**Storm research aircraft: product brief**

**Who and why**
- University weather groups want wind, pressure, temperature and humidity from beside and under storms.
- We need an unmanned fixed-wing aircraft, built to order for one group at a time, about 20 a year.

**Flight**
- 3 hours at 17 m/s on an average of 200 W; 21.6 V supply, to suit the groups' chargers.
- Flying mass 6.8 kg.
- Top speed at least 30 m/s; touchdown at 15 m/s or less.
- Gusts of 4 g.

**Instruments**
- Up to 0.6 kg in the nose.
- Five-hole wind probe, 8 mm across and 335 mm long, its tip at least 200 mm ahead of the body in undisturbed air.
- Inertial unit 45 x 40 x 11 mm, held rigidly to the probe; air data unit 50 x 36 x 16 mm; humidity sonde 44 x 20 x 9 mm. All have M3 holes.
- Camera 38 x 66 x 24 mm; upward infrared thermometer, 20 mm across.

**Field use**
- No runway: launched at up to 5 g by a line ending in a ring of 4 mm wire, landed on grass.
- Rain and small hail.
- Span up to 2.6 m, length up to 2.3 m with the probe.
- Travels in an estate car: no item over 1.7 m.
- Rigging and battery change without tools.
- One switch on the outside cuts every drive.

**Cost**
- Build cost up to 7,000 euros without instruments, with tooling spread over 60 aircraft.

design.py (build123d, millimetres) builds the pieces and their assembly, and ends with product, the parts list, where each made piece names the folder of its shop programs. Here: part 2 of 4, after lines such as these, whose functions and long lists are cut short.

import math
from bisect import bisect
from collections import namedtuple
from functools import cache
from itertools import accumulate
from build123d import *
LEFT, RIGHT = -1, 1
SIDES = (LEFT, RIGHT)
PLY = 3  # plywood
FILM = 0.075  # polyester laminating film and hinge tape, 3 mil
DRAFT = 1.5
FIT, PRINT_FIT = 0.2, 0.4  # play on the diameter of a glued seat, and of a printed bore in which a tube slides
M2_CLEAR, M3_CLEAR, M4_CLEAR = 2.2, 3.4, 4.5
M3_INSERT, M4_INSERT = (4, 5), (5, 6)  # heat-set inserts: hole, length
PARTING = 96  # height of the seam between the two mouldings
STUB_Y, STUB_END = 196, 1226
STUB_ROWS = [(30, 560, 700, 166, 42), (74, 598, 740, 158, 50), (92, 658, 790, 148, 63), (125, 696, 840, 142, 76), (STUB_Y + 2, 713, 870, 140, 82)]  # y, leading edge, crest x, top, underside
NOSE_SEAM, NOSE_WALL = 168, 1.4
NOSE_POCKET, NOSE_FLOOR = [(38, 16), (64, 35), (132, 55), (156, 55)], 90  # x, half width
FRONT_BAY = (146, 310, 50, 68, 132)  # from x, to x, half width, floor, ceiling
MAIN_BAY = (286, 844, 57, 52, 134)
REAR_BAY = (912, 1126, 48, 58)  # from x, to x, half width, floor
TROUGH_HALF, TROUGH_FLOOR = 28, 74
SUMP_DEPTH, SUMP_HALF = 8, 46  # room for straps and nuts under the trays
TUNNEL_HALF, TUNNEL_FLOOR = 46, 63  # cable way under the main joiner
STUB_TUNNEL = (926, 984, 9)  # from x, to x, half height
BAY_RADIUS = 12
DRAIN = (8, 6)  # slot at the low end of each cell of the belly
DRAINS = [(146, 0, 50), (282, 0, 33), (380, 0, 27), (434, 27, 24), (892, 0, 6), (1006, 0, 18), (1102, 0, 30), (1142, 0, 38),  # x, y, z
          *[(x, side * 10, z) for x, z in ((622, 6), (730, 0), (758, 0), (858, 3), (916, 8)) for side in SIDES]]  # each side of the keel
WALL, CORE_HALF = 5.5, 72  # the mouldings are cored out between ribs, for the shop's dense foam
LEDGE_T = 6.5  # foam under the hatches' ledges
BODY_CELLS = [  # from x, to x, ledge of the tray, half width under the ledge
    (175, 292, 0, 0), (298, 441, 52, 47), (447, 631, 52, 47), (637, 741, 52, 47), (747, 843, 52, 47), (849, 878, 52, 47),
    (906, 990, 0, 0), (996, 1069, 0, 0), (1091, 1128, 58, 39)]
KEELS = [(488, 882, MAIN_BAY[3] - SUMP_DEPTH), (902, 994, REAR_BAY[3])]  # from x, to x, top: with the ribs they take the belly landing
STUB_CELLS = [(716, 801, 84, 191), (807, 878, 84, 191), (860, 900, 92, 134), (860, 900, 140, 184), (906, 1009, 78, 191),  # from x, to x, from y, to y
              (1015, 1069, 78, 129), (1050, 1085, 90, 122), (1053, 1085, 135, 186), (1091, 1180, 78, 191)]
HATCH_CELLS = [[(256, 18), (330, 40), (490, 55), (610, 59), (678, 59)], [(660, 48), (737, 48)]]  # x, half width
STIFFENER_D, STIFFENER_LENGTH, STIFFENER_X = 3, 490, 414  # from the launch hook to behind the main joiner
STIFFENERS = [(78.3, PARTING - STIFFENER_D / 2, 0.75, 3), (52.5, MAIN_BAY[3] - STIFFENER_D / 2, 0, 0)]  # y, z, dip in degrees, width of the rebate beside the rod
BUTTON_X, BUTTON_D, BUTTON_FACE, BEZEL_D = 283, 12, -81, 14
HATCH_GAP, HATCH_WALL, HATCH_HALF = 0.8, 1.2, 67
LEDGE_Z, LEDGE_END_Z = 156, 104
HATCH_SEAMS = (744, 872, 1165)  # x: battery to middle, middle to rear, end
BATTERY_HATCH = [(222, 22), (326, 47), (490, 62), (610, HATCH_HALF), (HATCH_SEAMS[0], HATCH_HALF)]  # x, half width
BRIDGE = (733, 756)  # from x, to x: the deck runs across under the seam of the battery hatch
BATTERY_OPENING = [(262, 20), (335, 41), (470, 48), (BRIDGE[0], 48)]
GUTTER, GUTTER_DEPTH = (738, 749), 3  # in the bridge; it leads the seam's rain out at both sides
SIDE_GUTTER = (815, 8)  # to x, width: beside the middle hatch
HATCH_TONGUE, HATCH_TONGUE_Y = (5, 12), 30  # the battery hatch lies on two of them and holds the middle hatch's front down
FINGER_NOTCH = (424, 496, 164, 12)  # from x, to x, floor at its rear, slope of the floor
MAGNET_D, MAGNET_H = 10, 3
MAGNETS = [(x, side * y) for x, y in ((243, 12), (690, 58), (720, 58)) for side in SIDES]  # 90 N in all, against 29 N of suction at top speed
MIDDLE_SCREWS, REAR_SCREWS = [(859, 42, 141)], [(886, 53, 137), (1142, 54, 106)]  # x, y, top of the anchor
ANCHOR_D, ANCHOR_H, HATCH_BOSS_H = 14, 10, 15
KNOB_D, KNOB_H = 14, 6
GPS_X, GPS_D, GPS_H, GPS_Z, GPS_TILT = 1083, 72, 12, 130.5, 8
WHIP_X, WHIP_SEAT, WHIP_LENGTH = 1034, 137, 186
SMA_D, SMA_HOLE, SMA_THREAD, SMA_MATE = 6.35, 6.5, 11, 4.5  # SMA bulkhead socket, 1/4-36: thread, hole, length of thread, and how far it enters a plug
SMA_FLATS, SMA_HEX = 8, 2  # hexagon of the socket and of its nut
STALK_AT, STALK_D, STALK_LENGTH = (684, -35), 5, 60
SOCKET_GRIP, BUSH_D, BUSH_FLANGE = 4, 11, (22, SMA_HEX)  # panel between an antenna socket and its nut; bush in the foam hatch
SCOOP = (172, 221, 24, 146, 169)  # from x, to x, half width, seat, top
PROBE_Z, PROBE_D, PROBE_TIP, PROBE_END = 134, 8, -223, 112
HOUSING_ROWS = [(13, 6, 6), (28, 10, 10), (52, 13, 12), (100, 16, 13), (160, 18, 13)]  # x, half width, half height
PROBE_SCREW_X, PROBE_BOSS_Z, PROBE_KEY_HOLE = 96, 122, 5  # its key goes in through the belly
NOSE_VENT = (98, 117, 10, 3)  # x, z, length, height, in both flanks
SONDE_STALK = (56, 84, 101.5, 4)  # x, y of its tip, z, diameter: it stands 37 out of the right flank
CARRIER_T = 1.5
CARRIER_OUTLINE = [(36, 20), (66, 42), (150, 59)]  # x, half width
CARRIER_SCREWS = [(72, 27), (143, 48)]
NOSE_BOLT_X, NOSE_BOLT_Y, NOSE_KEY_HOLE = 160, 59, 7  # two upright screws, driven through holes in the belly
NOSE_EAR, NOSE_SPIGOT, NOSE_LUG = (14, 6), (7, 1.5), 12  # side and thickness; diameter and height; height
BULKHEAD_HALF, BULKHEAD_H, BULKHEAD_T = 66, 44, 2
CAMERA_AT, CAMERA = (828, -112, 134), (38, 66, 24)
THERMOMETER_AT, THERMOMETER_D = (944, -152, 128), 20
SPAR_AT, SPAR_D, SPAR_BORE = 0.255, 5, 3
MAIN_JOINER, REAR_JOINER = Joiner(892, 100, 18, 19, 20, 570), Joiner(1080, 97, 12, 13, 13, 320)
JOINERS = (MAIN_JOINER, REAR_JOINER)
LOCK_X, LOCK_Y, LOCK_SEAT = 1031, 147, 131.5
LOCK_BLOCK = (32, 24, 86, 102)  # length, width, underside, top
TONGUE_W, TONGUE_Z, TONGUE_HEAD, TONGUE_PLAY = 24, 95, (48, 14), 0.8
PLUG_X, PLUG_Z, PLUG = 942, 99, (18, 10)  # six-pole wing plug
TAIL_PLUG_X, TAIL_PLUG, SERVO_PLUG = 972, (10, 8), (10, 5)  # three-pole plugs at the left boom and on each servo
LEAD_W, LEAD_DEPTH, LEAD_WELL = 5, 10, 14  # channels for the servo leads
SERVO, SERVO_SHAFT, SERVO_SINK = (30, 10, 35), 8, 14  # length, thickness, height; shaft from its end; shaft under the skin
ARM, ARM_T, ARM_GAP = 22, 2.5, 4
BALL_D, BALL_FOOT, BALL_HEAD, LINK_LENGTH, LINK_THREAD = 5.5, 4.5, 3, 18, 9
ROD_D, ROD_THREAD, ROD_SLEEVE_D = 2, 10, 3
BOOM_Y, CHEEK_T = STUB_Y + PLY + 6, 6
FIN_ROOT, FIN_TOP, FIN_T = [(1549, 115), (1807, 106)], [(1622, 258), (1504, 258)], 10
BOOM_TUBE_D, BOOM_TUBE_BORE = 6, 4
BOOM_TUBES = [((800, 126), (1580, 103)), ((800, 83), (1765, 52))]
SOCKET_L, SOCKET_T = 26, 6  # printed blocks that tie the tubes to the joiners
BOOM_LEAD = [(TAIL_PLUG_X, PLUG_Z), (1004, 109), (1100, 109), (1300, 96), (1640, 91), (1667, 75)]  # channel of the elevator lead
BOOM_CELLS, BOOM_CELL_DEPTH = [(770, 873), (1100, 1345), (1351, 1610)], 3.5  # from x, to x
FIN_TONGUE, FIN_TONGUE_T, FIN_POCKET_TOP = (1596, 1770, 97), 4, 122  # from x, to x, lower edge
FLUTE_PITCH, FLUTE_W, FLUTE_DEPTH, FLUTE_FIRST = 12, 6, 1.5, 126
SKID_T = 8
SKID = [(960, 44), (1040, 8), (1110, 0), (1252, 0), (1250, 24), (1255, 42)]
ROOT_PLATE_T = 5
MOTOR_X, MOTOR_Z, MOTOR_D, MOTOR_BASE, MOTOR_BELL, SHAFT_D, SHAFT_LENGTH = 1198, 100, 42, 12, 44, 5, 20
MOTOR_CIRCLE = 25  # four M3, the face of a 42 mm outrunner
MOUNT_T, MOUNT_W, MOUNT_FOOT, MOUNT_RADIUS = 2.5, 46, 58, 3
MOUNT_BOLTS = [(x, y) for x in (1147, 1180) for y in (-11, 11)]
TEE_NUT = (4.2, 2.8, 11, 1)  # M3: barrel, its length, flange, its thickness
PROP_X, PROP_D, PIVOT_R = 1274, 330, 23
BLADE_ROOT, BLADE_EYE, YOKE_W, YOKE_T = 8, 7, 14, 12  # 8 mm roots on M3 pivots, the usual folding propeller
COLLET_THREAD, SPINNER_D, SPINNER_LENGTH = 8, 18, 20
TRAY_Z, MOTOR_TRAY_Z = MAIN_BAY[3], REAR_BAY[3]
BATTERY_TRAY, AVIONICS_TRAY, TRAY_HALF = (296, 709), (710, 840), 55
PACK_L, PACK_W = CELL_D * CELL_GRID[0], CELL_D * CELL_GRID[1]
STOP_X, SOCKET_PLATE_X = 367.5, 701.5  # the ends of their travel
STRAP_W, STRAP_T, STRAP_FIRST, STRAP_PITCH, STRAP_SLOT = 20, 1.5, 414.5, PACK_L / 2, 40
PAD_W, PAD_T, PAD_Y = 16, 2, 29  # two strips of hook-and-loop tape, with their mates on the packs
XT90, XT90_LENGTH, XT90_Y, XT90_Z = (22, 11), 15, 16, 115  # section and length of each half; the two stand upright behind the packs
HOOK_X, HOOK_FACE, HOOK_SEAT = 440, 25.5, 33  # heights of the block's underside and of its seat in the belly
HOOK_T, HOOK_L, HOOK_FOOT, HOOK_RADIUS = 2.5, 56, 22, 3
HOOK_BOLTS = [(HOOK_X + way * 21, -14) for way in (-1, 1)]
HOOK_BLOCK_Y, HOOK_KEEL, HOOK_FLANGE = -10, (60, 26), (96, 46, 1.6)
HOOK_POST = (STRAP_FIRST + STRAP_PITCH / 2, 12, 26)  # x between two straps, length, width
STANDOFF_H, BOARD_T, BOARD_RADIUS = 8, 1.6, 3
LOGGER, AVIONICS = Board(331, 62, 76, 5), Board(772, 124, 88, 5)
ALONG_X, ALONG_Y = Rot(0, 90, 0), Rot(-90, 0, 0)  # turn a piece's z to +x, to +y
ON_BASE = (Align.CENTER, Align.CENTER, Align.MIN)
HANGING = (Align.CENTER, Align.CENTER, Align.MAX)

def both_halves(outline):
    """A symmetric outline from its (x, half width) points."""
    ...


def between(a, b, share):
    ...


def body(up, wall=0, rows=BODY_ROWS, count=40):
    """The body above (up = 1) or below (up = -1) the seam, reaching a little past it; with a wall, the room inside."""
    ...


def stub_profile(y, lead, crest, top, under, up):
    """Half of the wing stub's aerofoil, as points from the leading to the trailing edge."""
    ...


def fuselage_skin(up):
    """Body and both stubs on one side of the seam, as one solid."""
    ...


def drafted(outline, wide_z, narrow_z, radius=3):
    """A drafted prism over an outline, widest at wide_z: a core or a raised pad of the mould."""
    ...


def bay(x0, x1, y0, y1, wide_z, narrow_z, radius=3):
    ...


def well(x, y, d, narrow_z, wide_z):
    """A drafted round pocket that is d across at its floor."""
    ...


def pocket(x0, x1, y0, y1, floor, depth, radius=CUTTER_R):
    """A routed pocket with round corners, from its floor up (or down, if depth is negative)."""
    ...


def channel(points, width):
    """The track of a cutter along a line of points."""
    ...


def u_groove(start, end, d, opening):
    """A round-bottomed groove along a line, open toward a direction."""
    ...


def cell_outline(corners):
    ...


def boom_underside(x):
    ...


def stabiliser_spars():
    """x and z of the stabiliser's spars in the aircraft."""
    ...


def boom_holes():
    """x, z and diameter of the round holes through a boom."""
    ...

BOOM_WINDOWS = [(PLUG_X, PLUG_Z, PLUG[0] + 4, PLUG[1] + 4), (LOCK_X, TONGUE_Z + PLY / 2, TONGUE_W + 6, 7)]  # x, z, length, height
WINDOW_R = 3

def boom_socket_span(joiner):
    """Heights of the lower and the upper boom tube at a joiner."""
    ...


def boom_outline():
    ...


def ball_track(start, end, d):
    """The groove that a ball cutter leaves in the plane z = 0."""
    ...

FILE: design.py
def boom_cells():
    """Corners of the hollows between the tubes, which the elevator's lead runs through."""
    lane = lambda x, k, gap: between(BOOM_TUBES[k][0][1], BOOM_TUBES[k][1][1], (x - BOOM_TUBES[k][0][0]) / (BOOM_TUBES[k][1][0] - BOOM_TUBES[k][0][0])) + gap
    return [[(x0, lane(x0, 1, 6)), (x1, lane(x1, 1, 6)), (x1, lane(x1, 0, -6)), (x0, lane(x0, 0, -6))] for x0, x1 in BOOM_CELLS]


@cache
def make_boom_cheek(side):
    """Half a boom, lying with its glued face on z = 0; x and y are the aircraft's x and z."""
    if side == LEFT:
        return mirror(make_boom_cheek(RIGHT), Plane.XY, mode=Mode.PRIVATE)
    with BuildPart() as cheek:
        with BuildSketch():
            add(boom_outline())
            for x, z, d in boom_holes():
                with Locations((x, z)):
                    Circle(d / 2, mode=Mode.SUBTRACT)
            for x, z, length, height in BOOM_WINDOWS:
                with Locations((x, z)):
                    RectangleRounded(length, height, WINDOW_R, mode=Mode.SUBTRACT)
        extrude(amount=-CHEEK_T)
        add([ball_track(*ends, BOOM_TUBE_D) for ends in BOOM_TUBES], mode=Mode.SUBTRACT)
        extrude(channel(BOOM_LEAD, LEAD_W), amount=-LEAD_W / 2, mode=Mode.SUBTRACT)
        for corners in boom_cells():
            extrude(cell_outline(corners), amount=-BOOM_CELL_DEPTH, mode=Mode.SUBTRACT)
        add([pocket(joiner.x - SOCKET_L / 2, joiner.x + SOCKET_L / 2, *boom_socket_span(joiner), 0, -SOCKET_T / 2, WINDOW_R) for joiner in JOINERS], mode=Mode.SUBTRACT)
        add(pocket(*FIN_TONGUE, FIN_POCKET_TOP, 0, -FIN_TONGUE_T / 2), mode=Mode.SUBTRACT)
    return cheek.part


def fin_root_z(x):
    (x0, z0), (x1, z1) = FIN_ROOT
    return between(z0, z1, (x - x0) / (x1 - x0))


def fin_flutes():
    """Height, front and rear end of each flute; they run out at the trailing edge."""
    (front, rear), (top_rear, top_front) = FIN_ROOT, FIN_TOP
    edge = lambda low, high, z: between(low[0], high[0], (z - low[1]) / (high[1] - low[1]))
    return [(z, round(edge(front, top_front, z)) + 12, round(edge(rear, top_rear, z)) + 8) for z in range(FLUTE_FIRST, top_rear[1] - 6, FLUTE_PITCH)]


def fin_tongue_outline():
    x0, x1, low = FIN_TONGUE
    return [(x0 + 0.5, fin_root_z(x0 + 0.5)), (x0 + 0.5, low + 4), (x0 + 4, low + 0.5), (x1 - 4, low + 0.5), (x1 - 0.5, low + 4), (x1 - 0.5, fin_root_z(x1 - 0.5))]


def make_fin():
    with BuildPart() as fin:
        with BuildSketch():
            Polygon(*FIN_ROOT, *FIN_TOP, align=None)
        extrude(amount=FIN_T / 2, both=True)
        with BuildSketch():
            Polygon(*fin_tongue_outline(), align=None)
        extrude(amount=FIN_TONGUE_T / 2, both=True)
        for way in (1, -1):
            with BuildSketch(Plane.XY.offset(way * FIN_T / 2)):
                for z, front, rear in fin_flutes():
                    with Locations(((front + rear) / 2, z)):
                        SlotCenterToCenter(rear - front, FLUTE_W)
            extrude(amount=-way * FLUTE_DEPTH, mode=Mode.SUBTRACT)
    return fin.part


def make_fin_skin():
    with BuildPart() as skin:
        with BuildSketch():
            Polygon(*FIN_ROOT, *FIN_TOP, align=None)
        extrude(amount=FILM)
    return skin.part


def make_skid():
    with BuildPart() as skid:
        with BuildSketch():
            Polygon(*SKID, (1268, boom_underside(1268)), (910, boom_underside(910)), align=None)
        extrude(amount=SKID_T)
    return skid.part


ROOT_PLATE_NOSE, ROOT_PLATE_TAIL = [(1672, 104), (1582, 98), (1550, 79), (1586, 59), (1662, 52)], [(1751, 47), (1783, 52), (1805, 72), (1772, 106)]


def make_root_plate(side):
    """The black cap on the outside of a boom; it seats the stabiliser's spars."""
    middle = Vector(1680, 78)
    with BuildPart() as plate:
        for z, (long, high) in ((0, (1, 1)), (ROOT_PLATE_T, (0.95, 0.74))):
            nose, tail = ([middle + Vector((x - middle.X) * long, (y - middle.Y) * high) for x, y in points] for points in (ROOT_PLATE_NOSE, ROOT_PLATE_TAIL))
            with BuildSketch(Plane.XY.offset(z)):
                with BuildLine():
                    Spline(*nose)
                    Polyline(nose[-1], *tail, nose[0])
                make_face()
        loft(ruled=True)
        with BuildSketch():
            add(plate.faces().sort_by(Axis.Z)[-1].moved(Pos(0, 0, -ROOT_PLATE_T)))
            with Locations(*stabiliser_spars()):
                Rectangle(10, 80, mode=Mode.SUBTRACT)
        extrude(amount=ROOT_PLATE_T - 1.2, mode=Mode.SUBTRACT)
        with Locations(*stabiliser_spars()):
            Cylinder((SPAR_D + FIT) / 2, ROOT_PLATE_T - 1.5, align=ON_BASE, mode=Mode.SUBTRACT)
    return plate.part if side == LEFT else mirror(plate.part, Plane.XY, mode=Mode.PRIVATE)


# ---------------------------------------------------------------- fuselage

def ledge_z(x):
    """Height of the ledge on which the middle and the rear hatch lie."""
    return between(LEDGE_Z, LEDGE_END_Z, (x - HATCH_SEAMS[0]) / (HATCH_SEAMS[2] - HATCH_SEAMS[0]))


def over_ledge(x0, x1, half):
    """All that lies over the sloping ledge between two stations."""
    with BuildPart() as room:
        with BuildSketch(Plane.XZ):
            Polygon((x0, ledge_z(x0)), (x1, ledge_z(x1)), (x1, 220), (x0, 220), align=None)
        extrude(amount=half, both=True)
    return room.part


def hatch_screws(rows):
    return [(x, side * y, top) for x, y, top in rows for side in SIDES]


def joiner_bed(joiner, up):
    """The groove for a centre sleeve, open to the seam."""
    return u_groove((joiner.x, -STUB_Y - 5, joiner.z), (joiner.x, STUB_Y + 5, joiner.z), joiner.sleeve, (0, 0, -up))


def stiffener_place(y, z, dip):
    """The front end of a stiffener, with x along it."""
    return Pos(STIFFENER_X, y, z) * Rot(0, dip, 0)


def stiffener_bed(side, y, z, dip, rebate):
    """A groove in the tray's ledge or a rebate in the wall, open to the seam; the rod is glued into it from end to end."""
    high = PARTING + 8 - z
    half = (STIFFENER_D + FIT) / 2 + (high + STIFFENER_D / 2) * math.tan(math.radians(DRAFT))
    return stiffener_place(side * y, z, dip) * bay(-half, STIFFENER_LENGTH + half - 1, *sorted((-side * (half + rebate), side * half)), high, -STIFFENER_D / 2, 1.5)


def seam_rooms(up):
    """Rooms that both mouldings open to the seam: joiner beds, lock blocks, tongue slots and the stubs' cable tunnels."""
    mouth, (length, width, low, high), (x0, x1, half_height) = PARTING - up, LOCK_BLOCK, STUB_TUNNEL
    rooms = [joiner_bed(joiner, up) for joiner in JOINERS]
    rooms.append(bay(x0, x1, -STUB_Y - 8, STUB_Y + 8, mouth, PLUG_Z + up * half_height))
    for y in (-LOCK_Y, LOCK_Y):
        rooms.append(bay(LOCK_X - length / 2 - 0.4, LOCK_X + length / 2 + 0.4, y - width / 2 - 0.4, y + width / 2 + 0.4, mouth, high if up > 0 else low))
        rooms.append(bay(LOCK_X - TONGUE_W / 2 - 2, LOCK_X + TONGUE_W / 2 + 2, *sorted((y, math.copysign(STUB_Y + 8, y))), mouth, TONGUE_Z + PLY / 2 + up * 3.5))
    return rooms


def round_hook_block(size, gap, wide_z, narrow_z):
    """A drafted prism round the hook block's flange or keel."""
    return bay(HOOK_X - size[0] / 2 - gap, HOOK_X + size[0] / 2 + gap, HOOK_BLOCK_Y - size[1] / 2 - gap, HOOK_BLOCK_Y + size[1] / 2 + gap, wide_z, narrow_z)


def grown_hatch(gap):
    """The outline of the battery hatch, with a gap ahead of it and beside it."""
    return both_halves([(x - gap * (k == 0) + 4 * (k == len(BATTERY_HATCH) - 1), y + gap) for k, (x, y) in enumerate(BATTERY_HATCH)])


def kept_solid(up):
    """What the cells leave standing: above, the foam under ledges, scoop and anchors; below, the keels and the hook's seat."""
    if up < 0:
        keels = [bay(x0, x1, -half, half, -2, top, 1) for x0, x1, top in KEELS for half in [WALL / 2 + top * math.tan(math.radians(DRAFT))]]
        return [round_hook_block(HOOK_FLANGE, 5, 0, HOOK_SEAT + 2), *keels]
    x0, x1, half, seat, _ = SCOOP
    return [drafted(grown_hatch(HATCH_GAP + 1.5 + WALL), 210, LEDGE_Z - LEDGE_T, 8), bay(FINGER_NOTCH[0] - WALL, HATCH_SEAMS[0] + 2, -120, 120, 210, LEDGE_Z - LEDGE_T),
            over_ledge(HATCH_SEAMS[0], 1200, 100).moved(Pos(0, 0, -LEDGE_T)), bay(x0 - 20, x1 + 6 + WALL, -half - 1.4 - WALL, half + 1.4 + WALL, 190, seat - WALL),
            *(well(x, y, ANCHOR_D + 2 * WALL, top - ANCHOR_H - 4, 160) for x, y, top in hatch_screws(MIDDLE_SCREWS))]


def coring(up):
    """The cells that leave a moulding a shell with ribs; trays and instruments keep their seats."""
    mouth, cells = PARTING - up, []
    for x0, x1, ledge, under in BODY_CELLS:
        half = CORE_HALF if x0 > MAIN_JOINER.x else 90
        cells.append(bay(x0, x1, -half, half, mouth, 200 if up > 0 else ledge, 6))
        if ledge and up < 0:
            cells.append(bay(x0 + 2, x1 - 2, -under, under, ledge + 1, 0, 6))
    if up > 0:
        cells.append(bay(MAIN_JOINER.x - 30, MAIN_JOINER.x + 8, -28, 28, mouth, 200, 6))
    else:
        cells += [drafted(both_halves(NOSE_POCKET), NOSE_FLOOR + 1, 0), bay(884, 900, -TUNNEL_HALF + 2, TUNNEL_HALF - 2, TUNNEL_FLOOR + 1, 0)]
        cells.append(bay(REAR_JOINER.x - 30, REAR_JOINER.x + 6, -REAR_BAY[2] + 4, REAR_BAY[2] - 4, MOTOR_TRAY_Z + 1, 0, 6))
        cells += [bay(1134, MOTOR_X, *sorted((side * (TROUGH_HALF + WALL), side * 90)), mouth, 0) for side in SIDES]
    with BuildPart() as in_body:
        add(cells)
        add(body(up, WALL), mode=Mode.INTERSECT)
        for solid in kept_solid(up):
            add(solid, mode=Mode.SUBTRACT)
    with BuildPart() as in_stubs:
        add([bay(x0, x1, *sorted((side * y0, side * y1)), mouth, PARTING + up * 80, 6) for x0, x1, y0, y1 in STUB_CELLS for side in SIDES])
        add(fuselage_skin(up).moved(Pos(WALL / 2, 0, -up * (WALL + 0.5))), mode=Mode.INTERSECT)
        if up > 0:
            x, y, z = CAMERA_AT
            add(bay(x - CAMERA[0] / 2 - 8, x + CAMERA[0] / 2 + 8, y - CAMERA[1] / 2 - 8, y + CAMERA[1] / 2 + 8, z + 40, z - WALL, 6), mode=Mode.SUBTRACT)
            add(well(*THERMOMETER_AT[:2], THERMOMETER_D + 2 * WALL, THERMOMETER_AT[2] - WALL, 160), mode=Mode.SUBTRACT)
    return [in_body.part, in_stubs.part]


CAMERA_WELL = (CAMERA_AT[0], CAMERA_AT[1] + 14)


@cache
def top_rooms():
    """What the core forms in the top moulding, from the seam up."""
    mouth = PARTING - 1
    rooms = [bay(x0, x1, -half, half, mouth, ceiling, BAY_RADIUS) for x0, x1, half, _, ceiling in (FRONT_BAY, MAIN_BAY)]
    rooms.append(drafted(both_halves(BATTERY_OPENING), MAIN_BAY[4] - 1, 200, BAY_RADIUS))
    rooms.append(bay(BRIDGE[1], MAIN_BAY[1] - 2, -BATTERY_OPENING[-1][1], BATTERY_OPENING[-1][1], MAIN_BAY[4] - 1, 200, BAY_RADIUS))
    rooms.append(bay(*REAR_BAY[:2], -REAR_BAY[2], REAR_BAY[2], mouth, 200, BAY_RADIUS))
    rooms.append(bay(REAR_BAY[1] - 20, 1300, -TROUGH_HALF, TROUGH_HALF, mouth, 200))
    rooms += [well(LOCK_X, side * LOCK_Y, KNOB_D + FIT, 140, mouth) for side in SIDES]
    rooms.append(well(SCOOP[1] - 20, 0, 22, 180, mouth))
    rooms.append(well(*CAMERA_WELL, 18, 170, mouth))
    rooms.append(bay(CAMERA_WELL[0] - 22, CAMERA_WELL[0] + 5, CAMERA_WELL[1] - 6, 0, mouth, PARTING + 16))
    rooms.append(u_groove((BUTTON_X, BUTTON_FACE - 5, PARTING + BUTTON_D / 2), (BUTTON_X, 0, PARTING + BUTTON_D / 2), BUTTON_D, (0, 0, -1)))
    return rooms + seam_rooms(1) + coring(1)


@cache
def top_recesses():
    """What the cavity forms in the top moulding: hatch ledges, gutters, and seats for magnets, anchors, scoop and instruments."""
    (cx, cy, cz), (x0, x1, half, seat, _), (front, rear, floor, slope) = CAMERA_AT, SCOOP, FINGER_NOTCH
    aft = bay(HATCH_SEAMS[0] - 8, HATCH_SEAMS[2] + 3.8, -HATCH_HALF - 3.4, HATCH_HALF + 3.4, 220, 95, 8) & over_ledge(HATCH_SEAMS[0], 1200, 100)
    recesses = [drafted(grown_hatch(HATCH_GAP + 1.5), 210, LEDGE_Z, 8), aft, bay(*GUTTER, -100, 100, LEDGE_Z + 20, LEDGE_Z - GUTTER_DEPTH)]
    sunk = over_ledge(GUTTER[0] - 5, SIDE_GUTTER[0] + 5, 100).moved(Pos(0, 0, -GUTTER_DEPTH))
    recesses += [bay(GUTTER[0] + 4, SIDE_GUTTER[0], *sorted((side * HATCH_HALF, side * (HATCH_HALF + SIDE_GUTTER[1]))), 180, 135) & sunk for side in SIDES]
    ramp = Solid.make_box(400, 400, 100, Plane(Pos(rear, -200, floor) * Rot(0, slope, 0) * Pos(-200, 0, 0)))
    recesses += [bay(front, rear, *sorted((side * 54, side * 110)), 200, floor - 2, 5) & ramp for side in SIDES]
    recesses += [well(x, y, MAGNET_D, LEDGE_Z - MAGNET_H, LEDGE_Z + 1) for x, y in MAGNETS]
    recesses += [well(x, y, ANCHOR_D, top - ANCHOR_H, 160) for x, y, top in hatch_screws(MIDDLE_SCREWS + REAR_SCREWS)]
    recesses.append(bay(x0 - 8, x1 + 6, -half - 1.4, half + 1.4, 190, seat))
    recesses.append(bay(cx - CAMERA[0] / 2 - 1, cx + CAMERA[0] / 2 + 1, cy - CAMERA[1] / 2 - 1, cy + CAMERA[1] / 2 + 1, cz + 30, cz))
    recesses.append(well(*THERMOMETER_AT[:2], THERMOMETER_D, THERMOMETER_AT[2], 160))
    return recesses


@cache
def top_outside():
    """The top moulding before its rooms are cored."""
    with BuildPart() as top:
        add(fuselage_skin(1))
        split(bisect_by=Plane.YZ.offset(NOSE_SEAM))
        for recess in top_recesses():
            add(recess, mode=Mode.SUBTRACT)
    return top.part


def make_fuselage_top():
    with BuildPart() as top:
        add(top_outside())
        for room in top_rooms():
            add(room, mode=Mode.SUBTRACT)
    return top.part


@cache
def bottom_rooms():
    """What the core forms in the bottom moulding, from the seam down."""
    mouth = PARTING + 1
    rooms = [bay(x0, x1, -half, half, mouth, floor, BAY_RADIUS) for x0, x1, half, floor, *_ in (FRONT_BAY, MAIN_BAY, REAR_BAY)]
    rooms.append(drafted(both_halves(NOSE_POCKET), mouth, NOSE_FLOOR))
    rooms.append(bay(MAIN_BAY[0] + 40, MAIN_BAY[1] - 8, -SUMP_HALF, SUMP_HALF, TRAY_Z + 1, TRAY_Z - SUMP_DEPTH, 8))
    rooms.append(bay(MAIN_BAY[1] - 20, REAR_BAY[0] + 20, -TUNNEL_HALF, TUNNEL_HALF, mouth, TUNNEL_FLOOR))
    rooms.append(bay(REAR_BAY[1] - 20, MOTOR_X + 3, -TROUGH_HALF, TROUGH_HALF, mouth, MOTOR_TRAY_Z))
    rooms.append(bay(REAR_BAY[1] + 8, MOUNT_BOLTS[-1][0] + 9, -18, 18, MOTOR_TRAY_Z + 1, MOTOR_TRAY_Z - SUMP_DEPTH))
    rooms.append(bay(MOTOR_X - 10, 1300, -TROUGH_HALF + 0.5, TROUGH_HALF - 0.5, mouth, TROUGH_FLOOR))
    rooms += [round_hook_block(HOOK_FLANGE, 1, TRAY_Z, HOOK_SEAT), round_hook_block(HOOK_KEEL, 0.4, HOOK_SEAT + 1, 10)]
    rooms += [bay(x - DRAIN[0] / 2, x + DRAIN[0] / 2, y - DRAIN[1] / 2, y + DRAIN[1] / 2, z + 14, z - 6, 2) for x, y, z in DRAINS]
    ear, reach = NOSE_EAR[0] / 2 + 1, PARTING - 46
    rooms += [bay(NOSE_SEAM - NOSE_EAR[0] - 1, NOSE_SEAM + 0.3, *sorted((side * (FRONT_BAY[2] - 8), side * (NOSE_BOLT_Y + ear - 0.5))), mouth, PARTING - NOSE_EAR[1], 1) for side in SIDES]
    rooms += [well(NOSE_BOLT_X, side * NOSE_BOLT_Y, NOSE_KEY_HOLE, reach, mouth) for side in SIDES] + [well(PROBE_SCREW_X, 0, PROBE_KEY_HOLE, reach, mouth)]
    return rooms + seam_rooms(-1) + coring(-1) + [stiffener_bed(side, *row) for row in STIFFENERS for side in SIDES]


def make_fuselage_bottom():
    with BuildPart() as bottom:
        add(fuselage_skin(-1))
        for room in bottom_rooms():
            add(room, mode=Mode.SUBTRACT)
    return bottom.part


@cache
def battery_hatch_outside():
    with BuildPart() as hatch:
        add(fuselage_skin(1))
        add(drafted(both_halves(BATTERY_HATCH), LEDGE_Z, 210, 7), mode=Mode.INTERSECT)
    return hatch.part


def battery_hatch_rooms():
    """Hollows, magnet seats and the antenna's hole, all cored from below."""
    hollows = [drafted(both_halves(outline), LEDGE_Z - 1, 200, 6) & body(1, WALL) for outline in HATCH_CELLS]
    hollows = [hollow - well(*STALK_AT, BUSH_FLANGE[0] + 6, LEDGE_Z - 2, 200) for hollow in hollows]
    return hollows + [well(x, y, MAGNET_D, LEDGE_Z + MAGNET_H, LEDGE_Z - 1) for x, y in MAGNETS] + [well(*STALK_AT, BUSH_D - 1.2, LEDGE_Z + 32, LEDGE_Z - 1)]


def make_battery_hatch():
    with BuildPart() as hatch:
        add(battery_hatch_outside())
        add(battery_hatch_rooms(), mode=Mode.SUBTRACT)
    return hatch.part


def socket_seat():
    """The hole for an antenna socket, from the panel's top down; its hexagon lies in a pocket and cannot turn."""
    with BuildPart() as seat:
        with BuildSketch(Plane.XY.offset(-SOCKET_GRIP)):
            RegularPolygon((SMA_FLATS + PRINT_FIT) / 2, 6, major_radius=False)
        extrude(amount=-SMA_HEX)
        Cylinder(SMA_HOLE / 2, SOCKET_GRIP, align=HANGING)
    return seat.part


def make_antenna_bush():
    """Takes the socket and its nut on the bench, and is then glued into the battery hatch from below."""
    with BuildPart() as bush:
        Cylinder(BUSH_D / 2, SOCKET_GRIP, align=HANGING)
        chamfer(bush.edges().group_by(Axis.Z)[-1], 0.5)
        with Locations((0, 0, -SOCKET_GRIP)):
            Cylinder(BUSH_FLANGE[0] / 2, BUSH_FLANGE[1], align=HANGING)
        add(socket_seat(), mode=Mode.SUBTRACT)
    return bush.part


def hatch_shell(x0, x1, screws):
    """A thin hatch cut from the skin, with a rim down to the ledge and a boss for each thumb screw."""
    with BuildPart() as inside:
        add(fuselage_skin(1).moved(Pos(0, 0, -HATCH_WALL)))
        add(pocket(x0 + HATCH_WALL, x1 - HATCH_WALL, HATCH_WALL - HATCH_HALF, HATCH_HALF - HATCH_WALL, PARTING, 120, 5), mode=Mode.INTERSECT)
    with BuildPart() as hatch:
        add(fuselage_skin(1))
        add(pocket(x0, x1, -HATCH_HALF, HATCH_HALF, PARTING + 2, 120, 7) & over_ledge(x0 - 5, x1 + 5, 100), mode=Mode.INTERSECT)
        add(inside.part, mode=Mode.SUBTRACT)
        for x, y, top in hatch_screws(screws):
            with Locations((x, y, top)):
                Cylinder(ANCHOR_D / 2 - 1, HATCH_BOSS_H, align=ON_BASE)
                Cylinder(M4_CLEAR / 2, 30, align=ON_BASE, mode=Mode.SUBTRACT)
    return hatch.part


def make_middle_hatch():
    with BuildPart() as hatch:
        front, (length, width) = HATCH_SEAMS[0] + HATCH_GAP, HATCH_TONGUE
        add(hatch_shell(front, HATCH_SEAMS[1] - HATCH_GAP / 2, MIDDLE_SCREWS))
        with Locations(*[(front + HATCH_WALL, side * HATCH_TONGUE_Y, LEDGE_Z) for side in SIDES]):
            Box(length + HATCH_WALL, width, HATCH_WALL, align=(Align.MAX, Align.CENTER, Align.MAX))
    return hatch.part


GPS_PLACE = Pos(GPS_X, 0, GPS_Z) * Rot(0, GPS_TILT, 0)


def make_rear_hatch():
    with BuildPart() as rib:  # across the hatch, under the whip
        with Locations((WHIP_X, 0, ledge_z(WHIP_X) + 5)):
            Box(1.6, 2 * HATCH_HALF - HATCH_WALL, 20, align=ON_BASE)
            Cylinder(5.5, 20, align=ON_BASE, mode=Mode.SUBTRACT)
        add(fuselage_skin(1).moved(Pos(0, 0, -HATCH_WALL / 2)), mode=Mode.INTERSECT)
    with BuildPart() as hatch:
        add(hatch_shell(HATCH_SEAMS[1] + HATCH_GAP / 2, HATCH_SEAMS[2], REAR_SCREWS))
        with Locations(GPS_PLACE):
            Cylinder(GPS_D / 2 + HATCH_WALL, GPS_H + HATCH_WALL, align=HANGING)
            Cylinder((GPS_D + FIT) / 2, 2 * GPS_H, mode=Mode.SUBTRACT)
            with Locations((-GPS_D / 2 + 12, -12, 0)):
                Hole(5, 30)
        add(rib.part)
        with Locations((WHIP_X, 0, WHIP_SEAT)):
            Cylinder(7, SOCKET_GRIP + SMA_HEX, align=HANGING)
            add(socket_seat(), mode=Mode.SUBTRACT)
        with Locations((THERMOMETER_AT[0], -HATCH_HALF, ledge_z(THERMOMETER_AT[0]) + 2)):
            Box(6, 24, 30, mode=Mode.SUBTRACT)
    return hatch.part


def make_hatch_anchor():
    """Glued into the foam; its rings key it in the glue."""
    with BuildPart() as anchor:
        Cylinder((ANCHOR_D - FIT) / 2, ANCHOR_H, align=HANGING)
        chamfer(anchor.edges().group_by(Axis.Z)[0], 0.8)
        with Locations((0, 0, -3), (0, 0, -6.5)):
            Torus(ANCHOR_D / 2, 1, mode=Mode.SUBTRACT)
        Hole(M4_INSERT[0] / 2)
    return anchor.part


def make_air_scoop():
    """Takes cooling air in over the nose; the air leaves past the motor."""
    x0, x1, half, seat, top = SCOOP
    with BuildPart() as scoop:
        for wall, mode in ((0, Mode.ADD), (1.6, Mode.SUBTRACT)):
            for x, high in ((x0 - wall, top - 8), (x1 - wall, top + 2)):
                with BuildSketch(Plane.YZ.offset(x)) as section, Locations((0, seat - wall)):
                    Rectangle(2 * (half - wall), high - seat, align=(Align.CENTER, Align.MIN))
                    fillet(section.vertices().group_by(Axis.Y)[-1], 7 - wall)
            loft(mode=mode)
    return scoop.part

def make_stub_rib():
    """Faces the stub's end and holds the ends of the centre sleeves and the sockets of wing and tail."""
    row = STUB_ROWS[-1]
    upper, lower = ([(p.X, p.Z) for p in stub_profile(*row, up)] for up in (1, -1))
    with BuildPart() as rib:
        with BuildSketch():
            with BuildLine():
                Spline(*upper[:0:-1], (row[1] + 1, PARTING + 1), *lower[1:])
                Line(upper[-1], lower[-1])
            make_face()
            for joiner in JOINERS:
                with Locations((joiner.x, joiner.z)):
                    Circle((joiner.sleeve + FIT) / 2, mode=Mode.SUBTRACT)
            for x, (length, height) in ((PLUG_X, PLUG), (TAIL_PLUG_X, TAIL_PLUG)):
                with Locations((x, PLUG_Z)):
                    Rectangle(length + FIT, height + FIT, mode=Mode.SUBTRACT)
            with Locations((LOCK_X, TONGUE_Z + PLY / 2)):
                Rectangle(TONGUE_W + 2 * TONGUE_PLAY, PLY + 2 * TONGUE_PLAY, mode=Mode.SUBTRACT)
            for x, z, length, height in ((822, 110, 104, 32), (950, 122, 88, 16), (1030, 114, 56, 16), (1134, 100, 76, 13)):
                with Locations((x, z)):
                    SlotOverall(length, height, mode=Mode.SUBTRACT)
        extrude(amount=PLY)
    return rib.part


def make_lock_block():
    """The wing's tongue slides into it; the thumb screw passes through the tongue into an insert below."""
    length, width, low, high = LOCK_BLOCK
    with BuildPart() as block:
        add(pocket(-length / 2, length / 2, -width / 2, width / 2, low, high - low, 3))
        with Locations((0, 0, high)):
            Cylinder(KNOB_D / 2, LOCK_SEAT - high, align=ON_BASE)
        with Locations((0, 0, TONGUE_Z + PLY / 2)):
            Box(TONGUE_W + TONGUE_PLAY, width, PLY + TONGUE_PLAY, mode=Mode.SUBTRACT)
        chamfer([edge for edge in block.edges().filter_by(GeomType.LINE) if abs(abs(edge.center().Y) - width / 2) < 0.01 and abs(edge.center().Z - TONGUE_Z - PLY / 2) < PLY and abs(edge.center().X) < TONGUE_W / 2 + TONGUE_PLAY], 0.5)
        with Locations((0, 0, LOCK_SEAT)):
            Hole(M4_CLEAR / 2)
        with Locations((0, 0, low)):
            Cylinder(M4_INSERT[0] / 2, M4_INSERT[1] + 1, align=ON_BASE, mode=Mode.SUBTRACT)
    return block.part


# ---------------------------------------------------------------- nose module

NOSE_SENSORS = {  # middle, size, pitch of its two M3 holes along x
    "Inertial unit": ((112, -27), (45, 40, 11), 34),
    "Air data unit": ((112, 27), (50, 36, 16), 34),
    "Sonde": ((62, 0), (44, 20, 9), 30)}
CARRIER_TOP = PARTING + CARRIER_T


def carrier_screws():
    return [(x, side * y) for x, y in CARRIER_SCREWS for side in SIDES]


def sensor_screws():
    return [(x + way * pitch / 2, y) for (x, y), _, pitch in NOSE_SENSORS.values() for way in (-1, 1)]


def make_nose_cap():
    """The upper front of the body as a shell, with the probe's housing on top."""
    with BuildPart() as room:
        add(body(1, NOSE_WALL))
        for x, half, high in HOUSING_ROWS[2:]:
            with BuildSketch(Plane.YZ.offset(x - NOSE_WALL)), Locations((0, PROBE_Z)):
                RectangleRounded(2 * (half - NOSE_WALL - 0.3), 2 * (high - NOSE_WALL - 0.3), 0.85 * min(half, high) - NOSE_WALL - 0.3)
        loft()
    with BuildPart() as fittings:
        with Locations(*[(x, y, CARRIER_TOP) for x, y in carrier_screws()]):
            Cylinder(4, 60, align=ON_BASE)
        with Locations(*[(NOSE_BOLT_X, side * (NOSE_BOLT_Y + 10), PARTING - 1) for side in SIDES]):
            Box(2 * (NOSE_SEAM - BULKHEAD_T - NOSE_BOLT_X - PRINT_FIT), 30, NOSE_LUG + 1, align=ON_BASE)
        with Locations((PROBE_SCREW_X, 0, PROBE_BOSS_Z)):
            Box(2 * (PROBE_END - PROBE_SCREW_X) + 6, 12, 40, align=ON_BASE)
    with BuildPart() as cap:
        add(body(1))
        for x, half, high in HOUSING_ROWS:
            with BuildSketch(Plane.YZ.offset(x)), Locations((0, PROBE_Z)):
                RectangleRounded(2 * half, 2 * high, 0.85 * min(half, high))
        loft()
        with BuildSketch(Plane.XZ):
            Polygon((20, PROBE_Z), (40, 110), (110, 110), (110, PROBE_Z), align=None)
        extrude(amount=4, both=True)
        add(room.part - fittings.part, mode=Mode.SUBTRACT)
        with Locations((0, 0, PARTING)):
            Box(NOSE_SEAM, 200, 100, align=(Align.MIN, Align.CENTER, Align.MIN), mode=Mode.INTERSECT)
        with Locations(Pos(PROBE_END + 1, 0, PROBE_Z) * ALONG_X):
            Cylinder((PROBE_D + PRINT_FIT) / 2, PROBE_END, align=HANGING, mode=Mode.SUBTRACT)
            Cylinder(3, 40, align=ON_BASE, mode=Mode.SUBTRACT)
        with Locations((PROBE_SCREW_X, 0, PROBE_BOSS_Z), *[(x, y, CARRIER_TOP) for x, y in carrier_screws()]):
            Cylinder(M3_INSERT[0] / 2, 9, align=ON_BASE, mode=Mode.SUBTRACT)
        with Locations(*[(NOSE_BOLT_X, side * NOSE_BOLT_Y, PARTING) for side in SIDES]):
            Cylinder((NOSE_SPIGOT[0] + PRINT_FIT) / 2, NOSE_SPIGOT[1], align=ON_BASE, mode=Mode.SUBTRACT)
            Cylinder(M3_INSERT[0] / 2, 9, align=ON_BASE, mode=Mode.SUBTRACT)
        with BuildSketch(Plane.XZ), Locations(NOSE_VENT[:2]):
            SlotOverall(*NOSE_VENT[2:])
        extrude(amount=80, both=True, mode=Mode.SUBTRACT)
        x, tip, z, d = SONDE_STALK
        add(u_groove((x, tip / 3, z), (x, tip, z), d + PRINT_FIT, (0, 0, -1)), mode=Mode.SUBTRACT)
    return cap.part


def make_sensor_carrier():
    """Ties the inertial unit to the probe."""
    with BuildPart() as carrier:
        with BuildSketch() as plan:
            Polygon(*both_halves(CARRIER_OUTLINE), align=None)
            fillet(plan.vertices(), 4)
            with Locations(*carrier_screws(), *sensor_screws()):
                Circle(M3_CLEAR / 2, mode=Mode.SUBTRACT)
            with Locations((PROBE_SCREW_X + 10, 0)):
                SlotOverall(34, 10, mode=Mode.SUBTRACT)
            for middle, (_, width, _), pitch in NOSE_SENSORS.values():
                with Locations(middle):
                    RectangleRounded(pitch - 10, width - 6, 4, mode=Mode.SUBTRACT)
            with Locations((CARRIER_OUTLINE[-1][0], 0)):
                RectangleRounded(22, 76, 6, mode=Mode.SUBTRACT)
        extrude(amount=CARRIER_T)
    return carrier.part


def make_bulkhead():
    """Glued to the top moulding and by its ears into the bottom one; the nose cap drops over the ears' spigots."""
    (ear, thick), (spigot, rise) = NOSE_EAR, NOSE_SPIGOT
    with BuildPart() as bulkhead:
        with BuildSketch(Plane.YZ.offset(NOSE_SEAM)) as plan:
            with Locations((0, PARTING)):
                Rectangle(2 * BULKHEAD_HALF, BULKHEAD_H, align=(Align.CENTER, Align.MIN))
            fillet(plan.vertices().group_by(Axis.Y)[-1], 26)
            with Locations((0, PARTING + 20)):
                RectangleRounded(92, 30, 10, mode=Mode.SUBTRACT)
        extrude(amount=-BULKHEAD_T)
        for side in SIDES:
            with Locations((NOSE_SEAM, side * NOSE_BOLT_Y, PARTING)):
                Box(ear, ear, thick, align=(Align.MAX, Align.CENTER, Align.MAX))
            with BuildSketch(Plane.XZ.offset(-side * (NOSE_BOLT_Y - ear / 2))):
                Polygon((NOSE_SEAM - ear, PARTING), (NOSE_SEAM, PARTING), (NOSE_SEAM, PARTING + 20), align=None)
            extrude(amount=-side * NOSE_WALL)
            with Locations((NOSE_BOLT_X, side * NOSE_BOLT_Y, PARTING + rise)):
                Cone(spigot / 2, spigot / 2 - 0.3, rise, align=HANGING)
                Hole(M3_CLEAR / 2, rise + thick)
    return bulkhead.part


# ---------------------------------------------------------------- trays, hook and mount

STOP_W, STOP_H, STOP_TAB, STOP_TAB_Y = 64, 22, 14, 20
XT90_X = SOCKET_PLATE_X + (PLY + XT90[1]) / 2
STRAP_STATIONS = [STRAP_FIRST + k * STRAP_PITCH for k in range(5)]
STRAPS = STRAP_STATIONS[:4]
PAD_LENGTH = round(SOCKET_PLATE_X - STOP_X - PLY - 1)


def board_holes(board):
    return [(board.x + a * (board.length / 2 - board.inset), b * (board.width / 2 - board.inset)) for a in (-1, 1) for b in (-1, 1)]


def board_seat(board):
    """The holes for a board's standoffs, and the window between them."""
    with BuildSketch() as seat:
        with Locations(*board_holes(board)):
            Circle(M3_CLEAR / 2)
        with Locations((board.x, 0)):
            RectangleRounded(board.length - 22, board.width - 6, 8)
    return seat.sketch


def make_battery_tray():
    """At each station a strap slides in two slots; the window between them lets a finger thread it."""
    with BuildPart() as tray:
        with BuildSketch():
            with Locations((sum(BATTERY_TRAY) / 2, 0)):
                RectangleRounded(BATTERY_TRAY[1] - BATTERY_TRAY[0], 2 * TRAY_HALF, BAY_RADIUS)
            with Locations(*[(x, side * (PACK_W + STRAP_T + 1) / 2) for x in STRAP_STATIONS for side in SIDES]):
                SlotOverall(STRAP_SLOT + 4, 4, mode=Mode.SUBTRACT)
            with Locations(*[(x, 0) for x in STRAP_STATIONS]):
                RectangleRounded(STRAP_PITCH - HOOK_POST[1], 2 * PAD_Y - PAD_W, 6, mode=Mode.SUBTRACT)
            with Locations(*[(x, side * STOP_TAB_Y) for x in (STOP_X, SOCKET_PLATE_X) for side in SIDES]):
                Rectangle(PLY + FIT, STOP_TAB + FIT, mode=Mode.SUBTRACT)
            add(board_seat(LOGGER), mode=Mode.SUBTRACT)
        extrude(amount=PLY)
    return tray.part


def make_battery_stop():
    """Ends the packs' travel forward, and guards the logger."""
    with BuildPart() as stop:
        with BuildSketch() as plan:
            Trapezoid(STOP_W, STOP_H, 72, align=(Align.CENTER, Align.MIN))
            fillet(plan.vertices().group_by(Axis.Y)[-1], 8)
            with GridLocations(2 * STOP_TAB_Y, 1, 2, 1):
                Rectangle(STOP_TAB, PLY, align=(Align.CENTER, Align.MAX))
        extrude(amount=PLY)
    return stop.part


def make_socket_plate():
    """Ends the packs' travel aft, and lifts both battery sockets to where the fingers reach them."""
    high = XT90_Z - TRAY_Z - PLY
    with BuildPart() as plate:
        with BuildSketch() as plan:
            Rectangle(STOP_W, high, align=(Align.CENTER, Align.MIN))
            fillet(plan.vertices().group_by(Axis.Y)[-1], 4)
            with GridLocations(2 * STOP_TAB_Y, 1, 2, 1):
                Rectangle(STOP_TAB, PLY, align=(Align.CENTER, Align.MAX))
            with Locations((0, STOP_H)):
                RectangleRounded(STOP_W - 24, high - STOP_H - XT90_LENGTH - 3, 8, align=(Align.CENTER, Align.MIN), mode=Mode.SUBTRACT)
        extrude(amount=PLY)
    return plate.part


def make_battery_pad():
    """Hook-and-loop tape: pressed shut by the straps, the two strips hold over 400 N of shear against 120 N at launch."""
    with BuildPart() as pad:
        Box(PAD_LENGTH, PAD_W, PAD_T, align=ON_BASE)
    return pad.part


def make_avionics_tray():
    with BuildPart() as tray:
        with BuildSketch():
            with Locations((sum(AVIONICS_TRAY) / 2, 0)):
                RectangleRounded(AVIONICS_TRAY[1] - AVIONICS_TRAY[0], 2 * TRAY_HALF, BAY_RADIUS)
            add(board_seat(AVIONICS), mode=Mode.SUBTRACT)
        extrude(amount=PLY)
    return tray.part


def make_motor_tray():
    x0, x1, half, _ = REAR_BAY
    with BuildPart() as tray:
        with BuildSketch() as plan:
            Polygon(*both_halves([(x0 + 3, half - 2), (x1 - 3, half - 2)])[:2], (x1 - 3, -TROUGH_HALF + 2), (MOTOR_X, -TROUGH_HALF + 2),
                    (MOTOR_X, TROUGH_HALF - 2), (x1 - 3, TROUGH_HALF - 2), (x1 - 3, half - 2), (x0 + 3, half - 2), align=None)
            fillet([corner for corner in plan.vertices() if abs(corner.Y) > TROUGH_HALF], BAY_RADIUS)
            with Locations(*MOUNT_BOLTS):
                Circle((TEE_NUT[0] - 0.05) / 2, mode=Mode.SUBTRACT)
            for x, y, length, width in ((1018, -15, 40, 42), (CONTROLLER[0][0], CONTROLLER[0][1], 52, 24), (MAIN_SWITCH[0][0], MAIN_SWITCH[0][1] - 2, 36, 20)):
                with Locations((x, y)):
                    RectangleRounded(length, width, 6, mode=Mode.SUBTRACT)
        extrude(amount=PLY)
    return tray.part


def angle_bracket(foot, height, t, radius, width):
    """A right-angle bend: the foot lies on z = 0 toward -x, the leg stands with its back on x = 0."""
    with BuildPart() as bracket:
        with BuildSketch(Plane.XZ) as section:
            Polygon((-foot, 0), (0, 0), (0, height), (-t, height), (-t, t), (-foot, t), align=None)
            fillet(section.vertices().sort_by_distance((-t, t, 0))[0], radius)
            fillet(section.vertices().sort_by_distance((0, 0, 0))[0], radius + t)
        extrude(amount=width / 2, both=True)
    return bracket.part


MOUNT_Z = MOTOR_TRAY_Z + PLY
MOTOR_BOLTS = [(MOTOR_CIRCLE / 2 * math.cos(a), MOTOR_CIRCLE / 2 * math.sin(a)) for a in (math.radians(45 + 90 * k) for k in range(4))]


def mount_leg():
    """The motor mount's upright, seen along the shaft, over the underside of its foot."""
    with BuildSketch() as leg:
        Rectangle(MOUNT_W, MOTOR_Z - MOUNT_Z + MOTOR_D / 2 - 2, align=(Align.CENTER, Align.MIN))
        fillet(leg.vertices().group_by(Axis.Y)[-1], 16)
        with Locations((0, MOTOR_Z - MOUNT_Z)):
            Circle(5.5, mode=Mode.SUBTRACT)
            with Locations(*MOTOR_BOLTS):
                Circle(M3_CLEAR / 2, mode=Mode.SUBTRACT)
    return leg.sketch


def make_motor_mount():
    with BuildPart() as mount:
        add(angle_bracket(MOUNT_FOOT, 80, MOUNT_T, MOUNT_RADIUS, MOUNT_W))
        with BuildSketch(Plane.YZ):
            add(mount_leg())
        extrude(amount=-MOUNT_FOOT, mode=Mode.INTERSECT)
        with Locations(*[(x - MOTOR_X, y, MOUNT_T) for x, y in MOUNT_BOLTS]):
            Hole(M3_CLEAR / 2)
    return mount.part


HOOK_DROP, HOOK_MOUTH = 18, (26, 5, 11.5)  # under the block, so that the belly lands first; depth, height and place of the mouth


def hook_leg():
    """The hook's blade, with x aft. Its mouth opens aft, so that the line pulls on the closed end and drops off when it is overtaken; its front is a runner."""
    depth, height, at = HOOK_MOUTH
    with BuildSketch() as leg:
        Polygon((-HOOK_L / 2, 0), (HOOK_L / 2, 0), (HOOK_L / 2, HOOK_DROP), (-HOOK_L / 5, HOOK_DROP), (-HOOK_L / 2, at - height / 2), align=None)
        fillet(leg.vertices().group_by(Axis.Y)[-1], 3)
        with Locations((HOOK_L / 2, at)):
            SlotOverall(2 * depth, height, mode=Mode.SUBTRACT)
    return leg.sketch


def make_launch_hook():
    with BuildPart() as hook:
        add(angle_bracket(HOOK_FOOT, 80, HOOK_T, HOOK_RADIUS, HOOK_L))
        with BuildSketch(Plane.YZ):
            add(hook_leg())
        extrude(amount=-HOOK_FOOT, mode=Mode.INTERSECT)
        with Locations(*[(y - HOOK_T / 2, x - HOOK_X, HOOK_T) for x, y in HOOK_BOLTS]):
            Hole(M4_CLEAR / 2)
    return hook.part


def make_hook_block():
    """Its flange spreads the launch pull over the inside of the belly; its keel reaches through the foam and takes the hook's screws; its post hands a blow on the hook to the battery tray."""
    length, width, thick = HOOK_FLANGE
    with BuildPart() as block:
        with BuildSketch(Plane.XY.offset(HOOK_SEAT)), Locations((0, HOOK_BLOCK_Y)):
            RectangleRounded(length, width, 4)
        extrude(amount=thick)
        with BuildSketch(Plane.XY.offset(HOOK_FACE)), Locations((0, HOOK_BLOCK_Y)):
            RectangleRounded(*HOOK_KEEL, 3)
        extrude(amount=HOOK_SEAT - HOOK_FACE)
        with BuildSketch(Plane.XY.offset(HOOK_FACE + 2.5)):
            with Locations((0, HOOK_BLOCK_Y)):
                RectangleRounded(HOOK_KEEL[0] - 6, HOOK_KEEL[1] - 6, 2)
            with Locations(*[(x - HOOK_X, y) for x, y in HOOK_BOLTS]):
                Rectangle(13, 2 * HOOK_KEEL[1], mode=Mode.SUBTRACT)
        extrude(amount=HOOK_SEAT, mode=Mode.SUBTRACT)
        with Locations(*[(x - HOOK_X, y, HOOK_SEAT) for x, y in HOOK_BOLTS]):
            Hole(M4_INSERT[0] / 2)
        with BuildSketch(Plane.XY.offset(TRAY_Z)), Locations((HOOK_POST[0] - HOOK_X, HOOK_BLOCK_Y)):
            RectangleRounded(*HOOK_POST[1:], 3)
            RectangleRounded(HOOK_POST[1] - 2 * thick, HOOK_POST[2] - 2 * thick, 3 - thick, mode=Mode.SUBTRACT)
        extrude(amount=HOOK_FACE + 1 - TRAY_Z)
    return block.part


def make_board(board):
    with BuildPart() as plate:
        with BuildSketch():
            RectangleRounded(board.length, board.width, BOARD_RADIUS)
            with GridLocations(board.length - 2 * board.inset, board.width - 2 * board.inset, 2, 2):
                Circle(3.2 / 2, mode=Mode.SUBTRACT)
        extrude(amount=BOARD_T)
    return plate.part


# ---------------------------------------------------------------- bought pieces

BUTTON_HEADS = {3: (5.7, 1.65, 2), 4: (7.6, 2.2, 2.5)}  # ISO 7380: head, its height, key
CAP_HEADS = {2: (3.8, 2, 1.5), 3: (5.5, 3, 2.5)}  # ISO 4762
NUTS = {2: (4, 1.6), 3: (5.5, 2.4)}  # ISO 4032: across flats, height
LOCK_NUT_H = {2: 2.2, 3: 4}  # ISO 10511


def make_screw(d, length, heads=BUTTON_HEADS):
    head, high, key = heads[d]
    with BuildPart() as screw:
        with BuildSketch(Plane.XZ):
            with BuildLine():
                Polyline((head / 2, 0.15 * high), (head / 2, 0), (d / 2, 0), (d / 2, -length + 0.12 * d), (0.38 * d, -length), (0, -length), (0, high), (0.4 * d, high))
                if heads is BUTTON_HEADS:
                    RadiusArc((0.4 * d, high), (head / 2, 0.15 * high), 0.55 * head)
                else:
                    Polyline((0.4 * d, high), (head / 2 - 0.1 * high, high), (head / 2, 0.9 * high), (head / 2, 0.15 * high))
            make_face()
        revolve(axis=Axis.Z)
        with BuildSketch(Plane.XY.offset(high)):
            RegularPolygon(key / 2, 6, major_radius=False)
        extrude(amount=-0.55 * high, mode=Mode.SUBTRACT)
    return screw.part


def make_set_screw(d, length):
    with BuildPart() as screw:
        Cylinder(d / 2, length, align=HANGING)
        chamfer(screw.edges().group_by(Axis.Z)[0], 0.12 * d)
        with BuildSketch():
            RegularPolygon(d / 4, 6, major_radius=False)
        extrude(amount=-d / 2, mode=Mode.SUBTRACT)
    return screw.part


def make_nut(d, locking=False):
    flats, high = NUTS[d]
    with BuildPart() as nut:
        with BuildSketch():
            RegularPolygon(flats / 2, 6, major_radius=False)
        extrude(amount=high)
        if locking:
            Cylinder(0.47 * flats, LOCK_NUT_H[d], align=ON_BASE)
        Hole(d / 2)
    return nut.part


def make_tube(d, bore, length):
    """A length of tube or, without a bore, of rod."""
    with BuildPart() as tube:
        Cylinder(d / 2, length, align=ON_BASE)
        if bore:
            Hole(bore / 2)
        if d - bore >= 2:
            chamfer(tube.edges().filter_by(GeomType.CIRCLE).group_by(SortBy.RADIUS)[-1], 0.4)
    return tube.part


def make_tee_nut():
    """Its prongs bite into the plywood and keep it from turning; they are left off."""
    barrel, length, flange, thick = TEE_NUT
    with BuildPart() as nut:
        Cylinder(barrel / 2, length, align=ON_BASE)
        Cylinder(flange / 2, thick, align=HANGING)
        Hole(3 / 2)
    return nut.part


def make_insert(d, hole, length):
    with BuildPart() as insert:
        Cylinder(hole / 2, length, align=HANGING)
        Hole(d / 2)
    return insert.part


def make_thumb_screw(length):
    with BuildPart() as screw:
        Cylinder(KNOB_D / 2, KNOB_H, align=ON_BASE)
        fillet(screw.edges().group_by(Axis.Z)[-1], 2.5)
        with PolarLocations(KNOB_D / 2 + 0.4, 10):
            Cylinder(1, KNOB_H, align=ON_BASE, mode=Mode.SUBTRACT)
        Cylinder(2, length, align=HANGING)
        chamfer(screw.edges().group_by(Axis.Z)[0], 0.5)
    return screw.part


def make_standoff():
    with BuildPart() as standoff:
        with BuildSketch():
            RegularPolygon(5.5 / 2, 6, major_radius=False)
            Circle(1.5, mode=Mode.SUBTRACT)
        extrude(amount=STANDOFF_H)
    return standoff.part


def make_module(size, holes=0):
    """A cased unit of electronics; some have two M3 holes in their underside."""
    with BuildPart() as module:
        Box(*size, align=ON_BASE)
        fillet(module.edges().filter_by(Axis.Z), 2)
        chamfer(module.edges().group_by(Axis.Z)[-1], 0.8)
        if holes:
            with GridLocations(holes, 1, 2, 1):
                Cylinder(1.5, 6, align=ON_BASE, mode=Mode.SUBTRACT)
    return module.part


def make_finned_module(size):
    """A power unit with a heat sink on top."""
    with BuildPart() as module:
        add(make_module(size))
        with Locations((0, 0, size[2])), GridLocations(1, 4, 1, int(size[1] // 4) - 1):
            Box(size[0], 2, 4, align=HANGING, mode=Mode.SUBTRACT)
    return module.part


def make_sonde():
    """Its temperature and humidity elements stand in the free stream, at the end of a stalk and between the plates of a sun and rain shield."""
    (x, _), size, pitch = NOSE_SENSORS["Sonde"]
    at, tip, z, d = SONDE_STALK
    with BuildPart() as sonde:
        add(make_module(size, pitch))
        with Locations(Pos(at - x, tip, z - CARRIER_TOP) * ALONG_Y):
            Cylinder(d / 2, tip, align=HANGING)
            with Locations(*[(0, 0, -4 * k) for k in range(5)]):
                Cylinder(5, 1, align=HANGING)
    return sonde.part


def make_modem():
    with BuildPart() as modem:
        add(make_finned_module(MODEM[1]))
        with Locations((0, MODEM_POST[0], 0)):
            Cylinder(SMA_D / 2, MODEM_POST[1], align=ON_BASE)
    return modem.part


def make_servo_case():
    length, thick, high = SERVO
    with BuildPart() as case:
        with Locations((SERVO_SHAFT - length / 2, 0, 0)):
            Box(length, thick, high, align=HANGING)
            chamfer(case.edges().filter_by(Axis.Z), 0.6)
            with Locations((0, 0, -9)):
                Box(length + 10, 2, 8)
        Hole(3, 6)
    return case.part


def make_servo_output():
    """The splined shaft with its aluminium arm, tapped M2 at the tip."""
    with BuildPart() as output:
        with BuildSketch(Plane.XY.offset(ARM_GAP)):
            Circle(4.5)
            with Locations((ARM, 0)):
                Circle(3)
            Polygon((0, -4), (ARM, -3), (ARM, 3), (0, 4), align=None)
            with Locations((ARM, 0), (ARM - 5, 0), (ARM - 10, 0)):
                Circle(1, mode=Mode.SUBTRACT)
        extrude(amount=ARM_T)
        with Locations((0, 0, ARM_GAP)):
            Cylinder(2.96, ARM_GAP + 5.96, align=HANGING)
        with Locations((0, 0, ARM_GAP + ARM_T)):
            Cylinder(2.5, 1.5, align=ON_BASE)
    return output.part


def make_link_ball():
    with BuildPart() as ball:
        Sphere(BALL_D / 2)
        Cylinder(1.5, BALL_HEAD, align=ON_BASE)
        with Locations((0, 0, -BALL_FOOT)):
            Cone(2.2, 1.45, BALL_FOOT - 2.2, align=ON_BASE)
        Hole(1.05)
    return ball.part


def make_link_socket():
    with BuildPart() as socket:
        Cylinder(4.25, 2.8)
        Box(8, 4, 2.8, align=(Align.MIN, Align.CENTER, Align.CENTER))
        with Locations(Pos(LINK_LENGTH, 0, 0) * ALONG_X):
            Cylinder(2.25, LINK_LENGTH - 6.5, align=HANGING)
            Cylinder(ROD_D / 2, LINK_THREAD, align=HANGING, mode=Mode.SUBTRACT)
        Sphere(BALL_D / 2 + 0.03, mode=Mode.SUBTRACT)
    return socket.part


STATOR_D, BELL_WALL = 33, 4  # the wall includes the magnets


def make_motor_stator():
    """Base, bearing tube and the twelve wound teeth."""
    with BuildPart() as stator:
        Cylinder(MOTOR_D / 2 - 1, MOTOR_BASE, align=ON_BASE)
        chamfer(stator.edges().group_by(Axis.Z)[0], 1)
        with BuildSketch(Plane.XY.offset(MOTOR_BASE)):
            Circle(STATOR_D / 2)
            with PolarLocations(STATOR_D / 2, 12):
                Rectangle(12, 2, mode=Mode.SUBTRACT)
        extrude(amount=MOTOR_BELL - 8)
        Hole(SHAFT_D / 2 + 0.03)
        with Locations(*MOTOR_BOLTS):
            Cylinder(1.5, 7, align=ON_BASE, mode=Mode.SUBTRACT)
    return stator.part


def make_motor_rotor():
    """Bell, shaft and the collar behind the base."""
    end = MOTOR_BASE + MOTOR_BELL
    with BuildPart() as rotor:
        with Locations((0, 0, end)):
            Cylinder(MOTOR_D / 2, MOTOR_BELL - 0.5, align=HANGING)
        chamfer(rotor.edges().group_by(Axis.Z)[-1], 3)
        with Locations((0, 0, end - 5)):
            Cylinder(MOTOR_D / 2 - BELL_WALL, MOTOR_BELL, align=HANGING, mode=Mode.SUBTRACT)
        with Locations((0, 0, end)), PolarLocations(11.5, 6):
            Cylinder(3.5, 6, align=HANGING, mode=Mode.SUBTRACT)
        with Locations((0, 0, -0.05)):
            Cylinder(SHAFT_D / 2, end + SHAFT_LENGTH, align=ON_BASE)
            Cylinder(4.5, 4, align=HANGING)
    return rotor.part


COLLET_BODY = 12


def make_collet():
    """Origin in the middle of the yoke."""
    with BuildPart() as collet:
        with Locations((0, 0, -YOKE_T / 2)):
            Cylinder(8, COLLET_BODY, align=HANGING)
            chamfer(collet.edges().group_by(Axis.Z)[0], 2)
            Cylinder(COLLET_THREAD / 2, YOKE_T + 10, align=ON_BASE)
        with Locations((0, 0, 1)):
            Cylinder(SHAFT_D / 2, 30, align=HANGING, mode=Mode.SUBTRACT)
        with Locations((0, 0, -YOKE_T / 2 - 2)), PolarLocations(0, 2, angular_range=180):
            Box(20, 0.8, COLLET_BODY, align=HANGING, mode=Mode.SUBTRACT)
    return collet.part


def make_yoke():
    """Its front web stops the blades when they are open, the floor of its forks when they are folded."""
    floor = BLADE_EYE / 2 + 0.04
    with BuildPart() as yoke:
        Box(2 * PIVOT_R + 12, YOKE_W, YOKE_T)
        fillet(yoke.edges().filter_by(Axis.Y), 2)
        with PolarLocations(PIVOT_R, 2):
            with Locations((-floor, 0, -floor)):
                Box(20, BLADE_ROOT + FIT, 20, align=(Align.MIN, Align.CENTER, Align.MIN), mode=Mode.SUBTRACT)
            Cylinder(1.55, YOKE_W, rotation=(90, 0, 0), mode=Mode.SUBTRACT)
        Hole((COLLET_THREAD + 0.1) / 2)
    return yoke.part


def make_spinner():
    with BuildPart() as spinner:
        with BuildSketch(Plane.XZ):
            with BuildLine():
                Polyline((0, SPINNER_LENGTH), (0, 0), (SPINNER_D / 2, 0))
                Spline((SPINNER_D / 2, 0), (SPINNER_D * 0.36, SPINNER_LENGTH * 0.65), (0, SPINNER_LENGTH), tangents=((0, 1), (-1, 0.3)))
            make_face()
        revolve(axis=Axis.Z)
        Cylinder(COLLET_THREAD / 2, 12, align=ON_BASE, mode=Mode.SUBTRACT)
        with Locations((0, 0, 14.5)):
            Cylinder(1.5, SPINNER_D, rotation=(90, 0, 0), mode=Mode.SUBTRACT)
    return spinner.part


BLADE_ROWS = [(11, 6.8, 6, 42), (26, 17, 5, 38), (52, 27, 3.6, 26), (86, 28, 2.6, 18), (120, 20, 1.8, 14), (PROP_D / 2 - PIVOT_R, 7, 1, 12)]  # from the pivot, chord, thickness, pitch angle


def make_blade():
    """A pusher: its leading edge, toward +y, lies forward of its trailing edge."""
    with BuildPart() as blade:
        for x, chord, thick, pitch in BLADE_ROWS:
            with BuildSketch(Plane.YZ.offset(x)):
                Ellipse(chord / 2, thick / 2, rotation=-pitch)
        loft()
        with BuildSketch(Plane.XZ):
            Circle(BLADE_EYE / 2)
            Rectangle(13, BLADE_EYE, align=(Align.MIN, Align.CENTER))
            Circle(1.54, mode=Mode.SUBTRACT)
        extrude(amount=BLADE_ROOT / 2, both=True)
    return blade.part
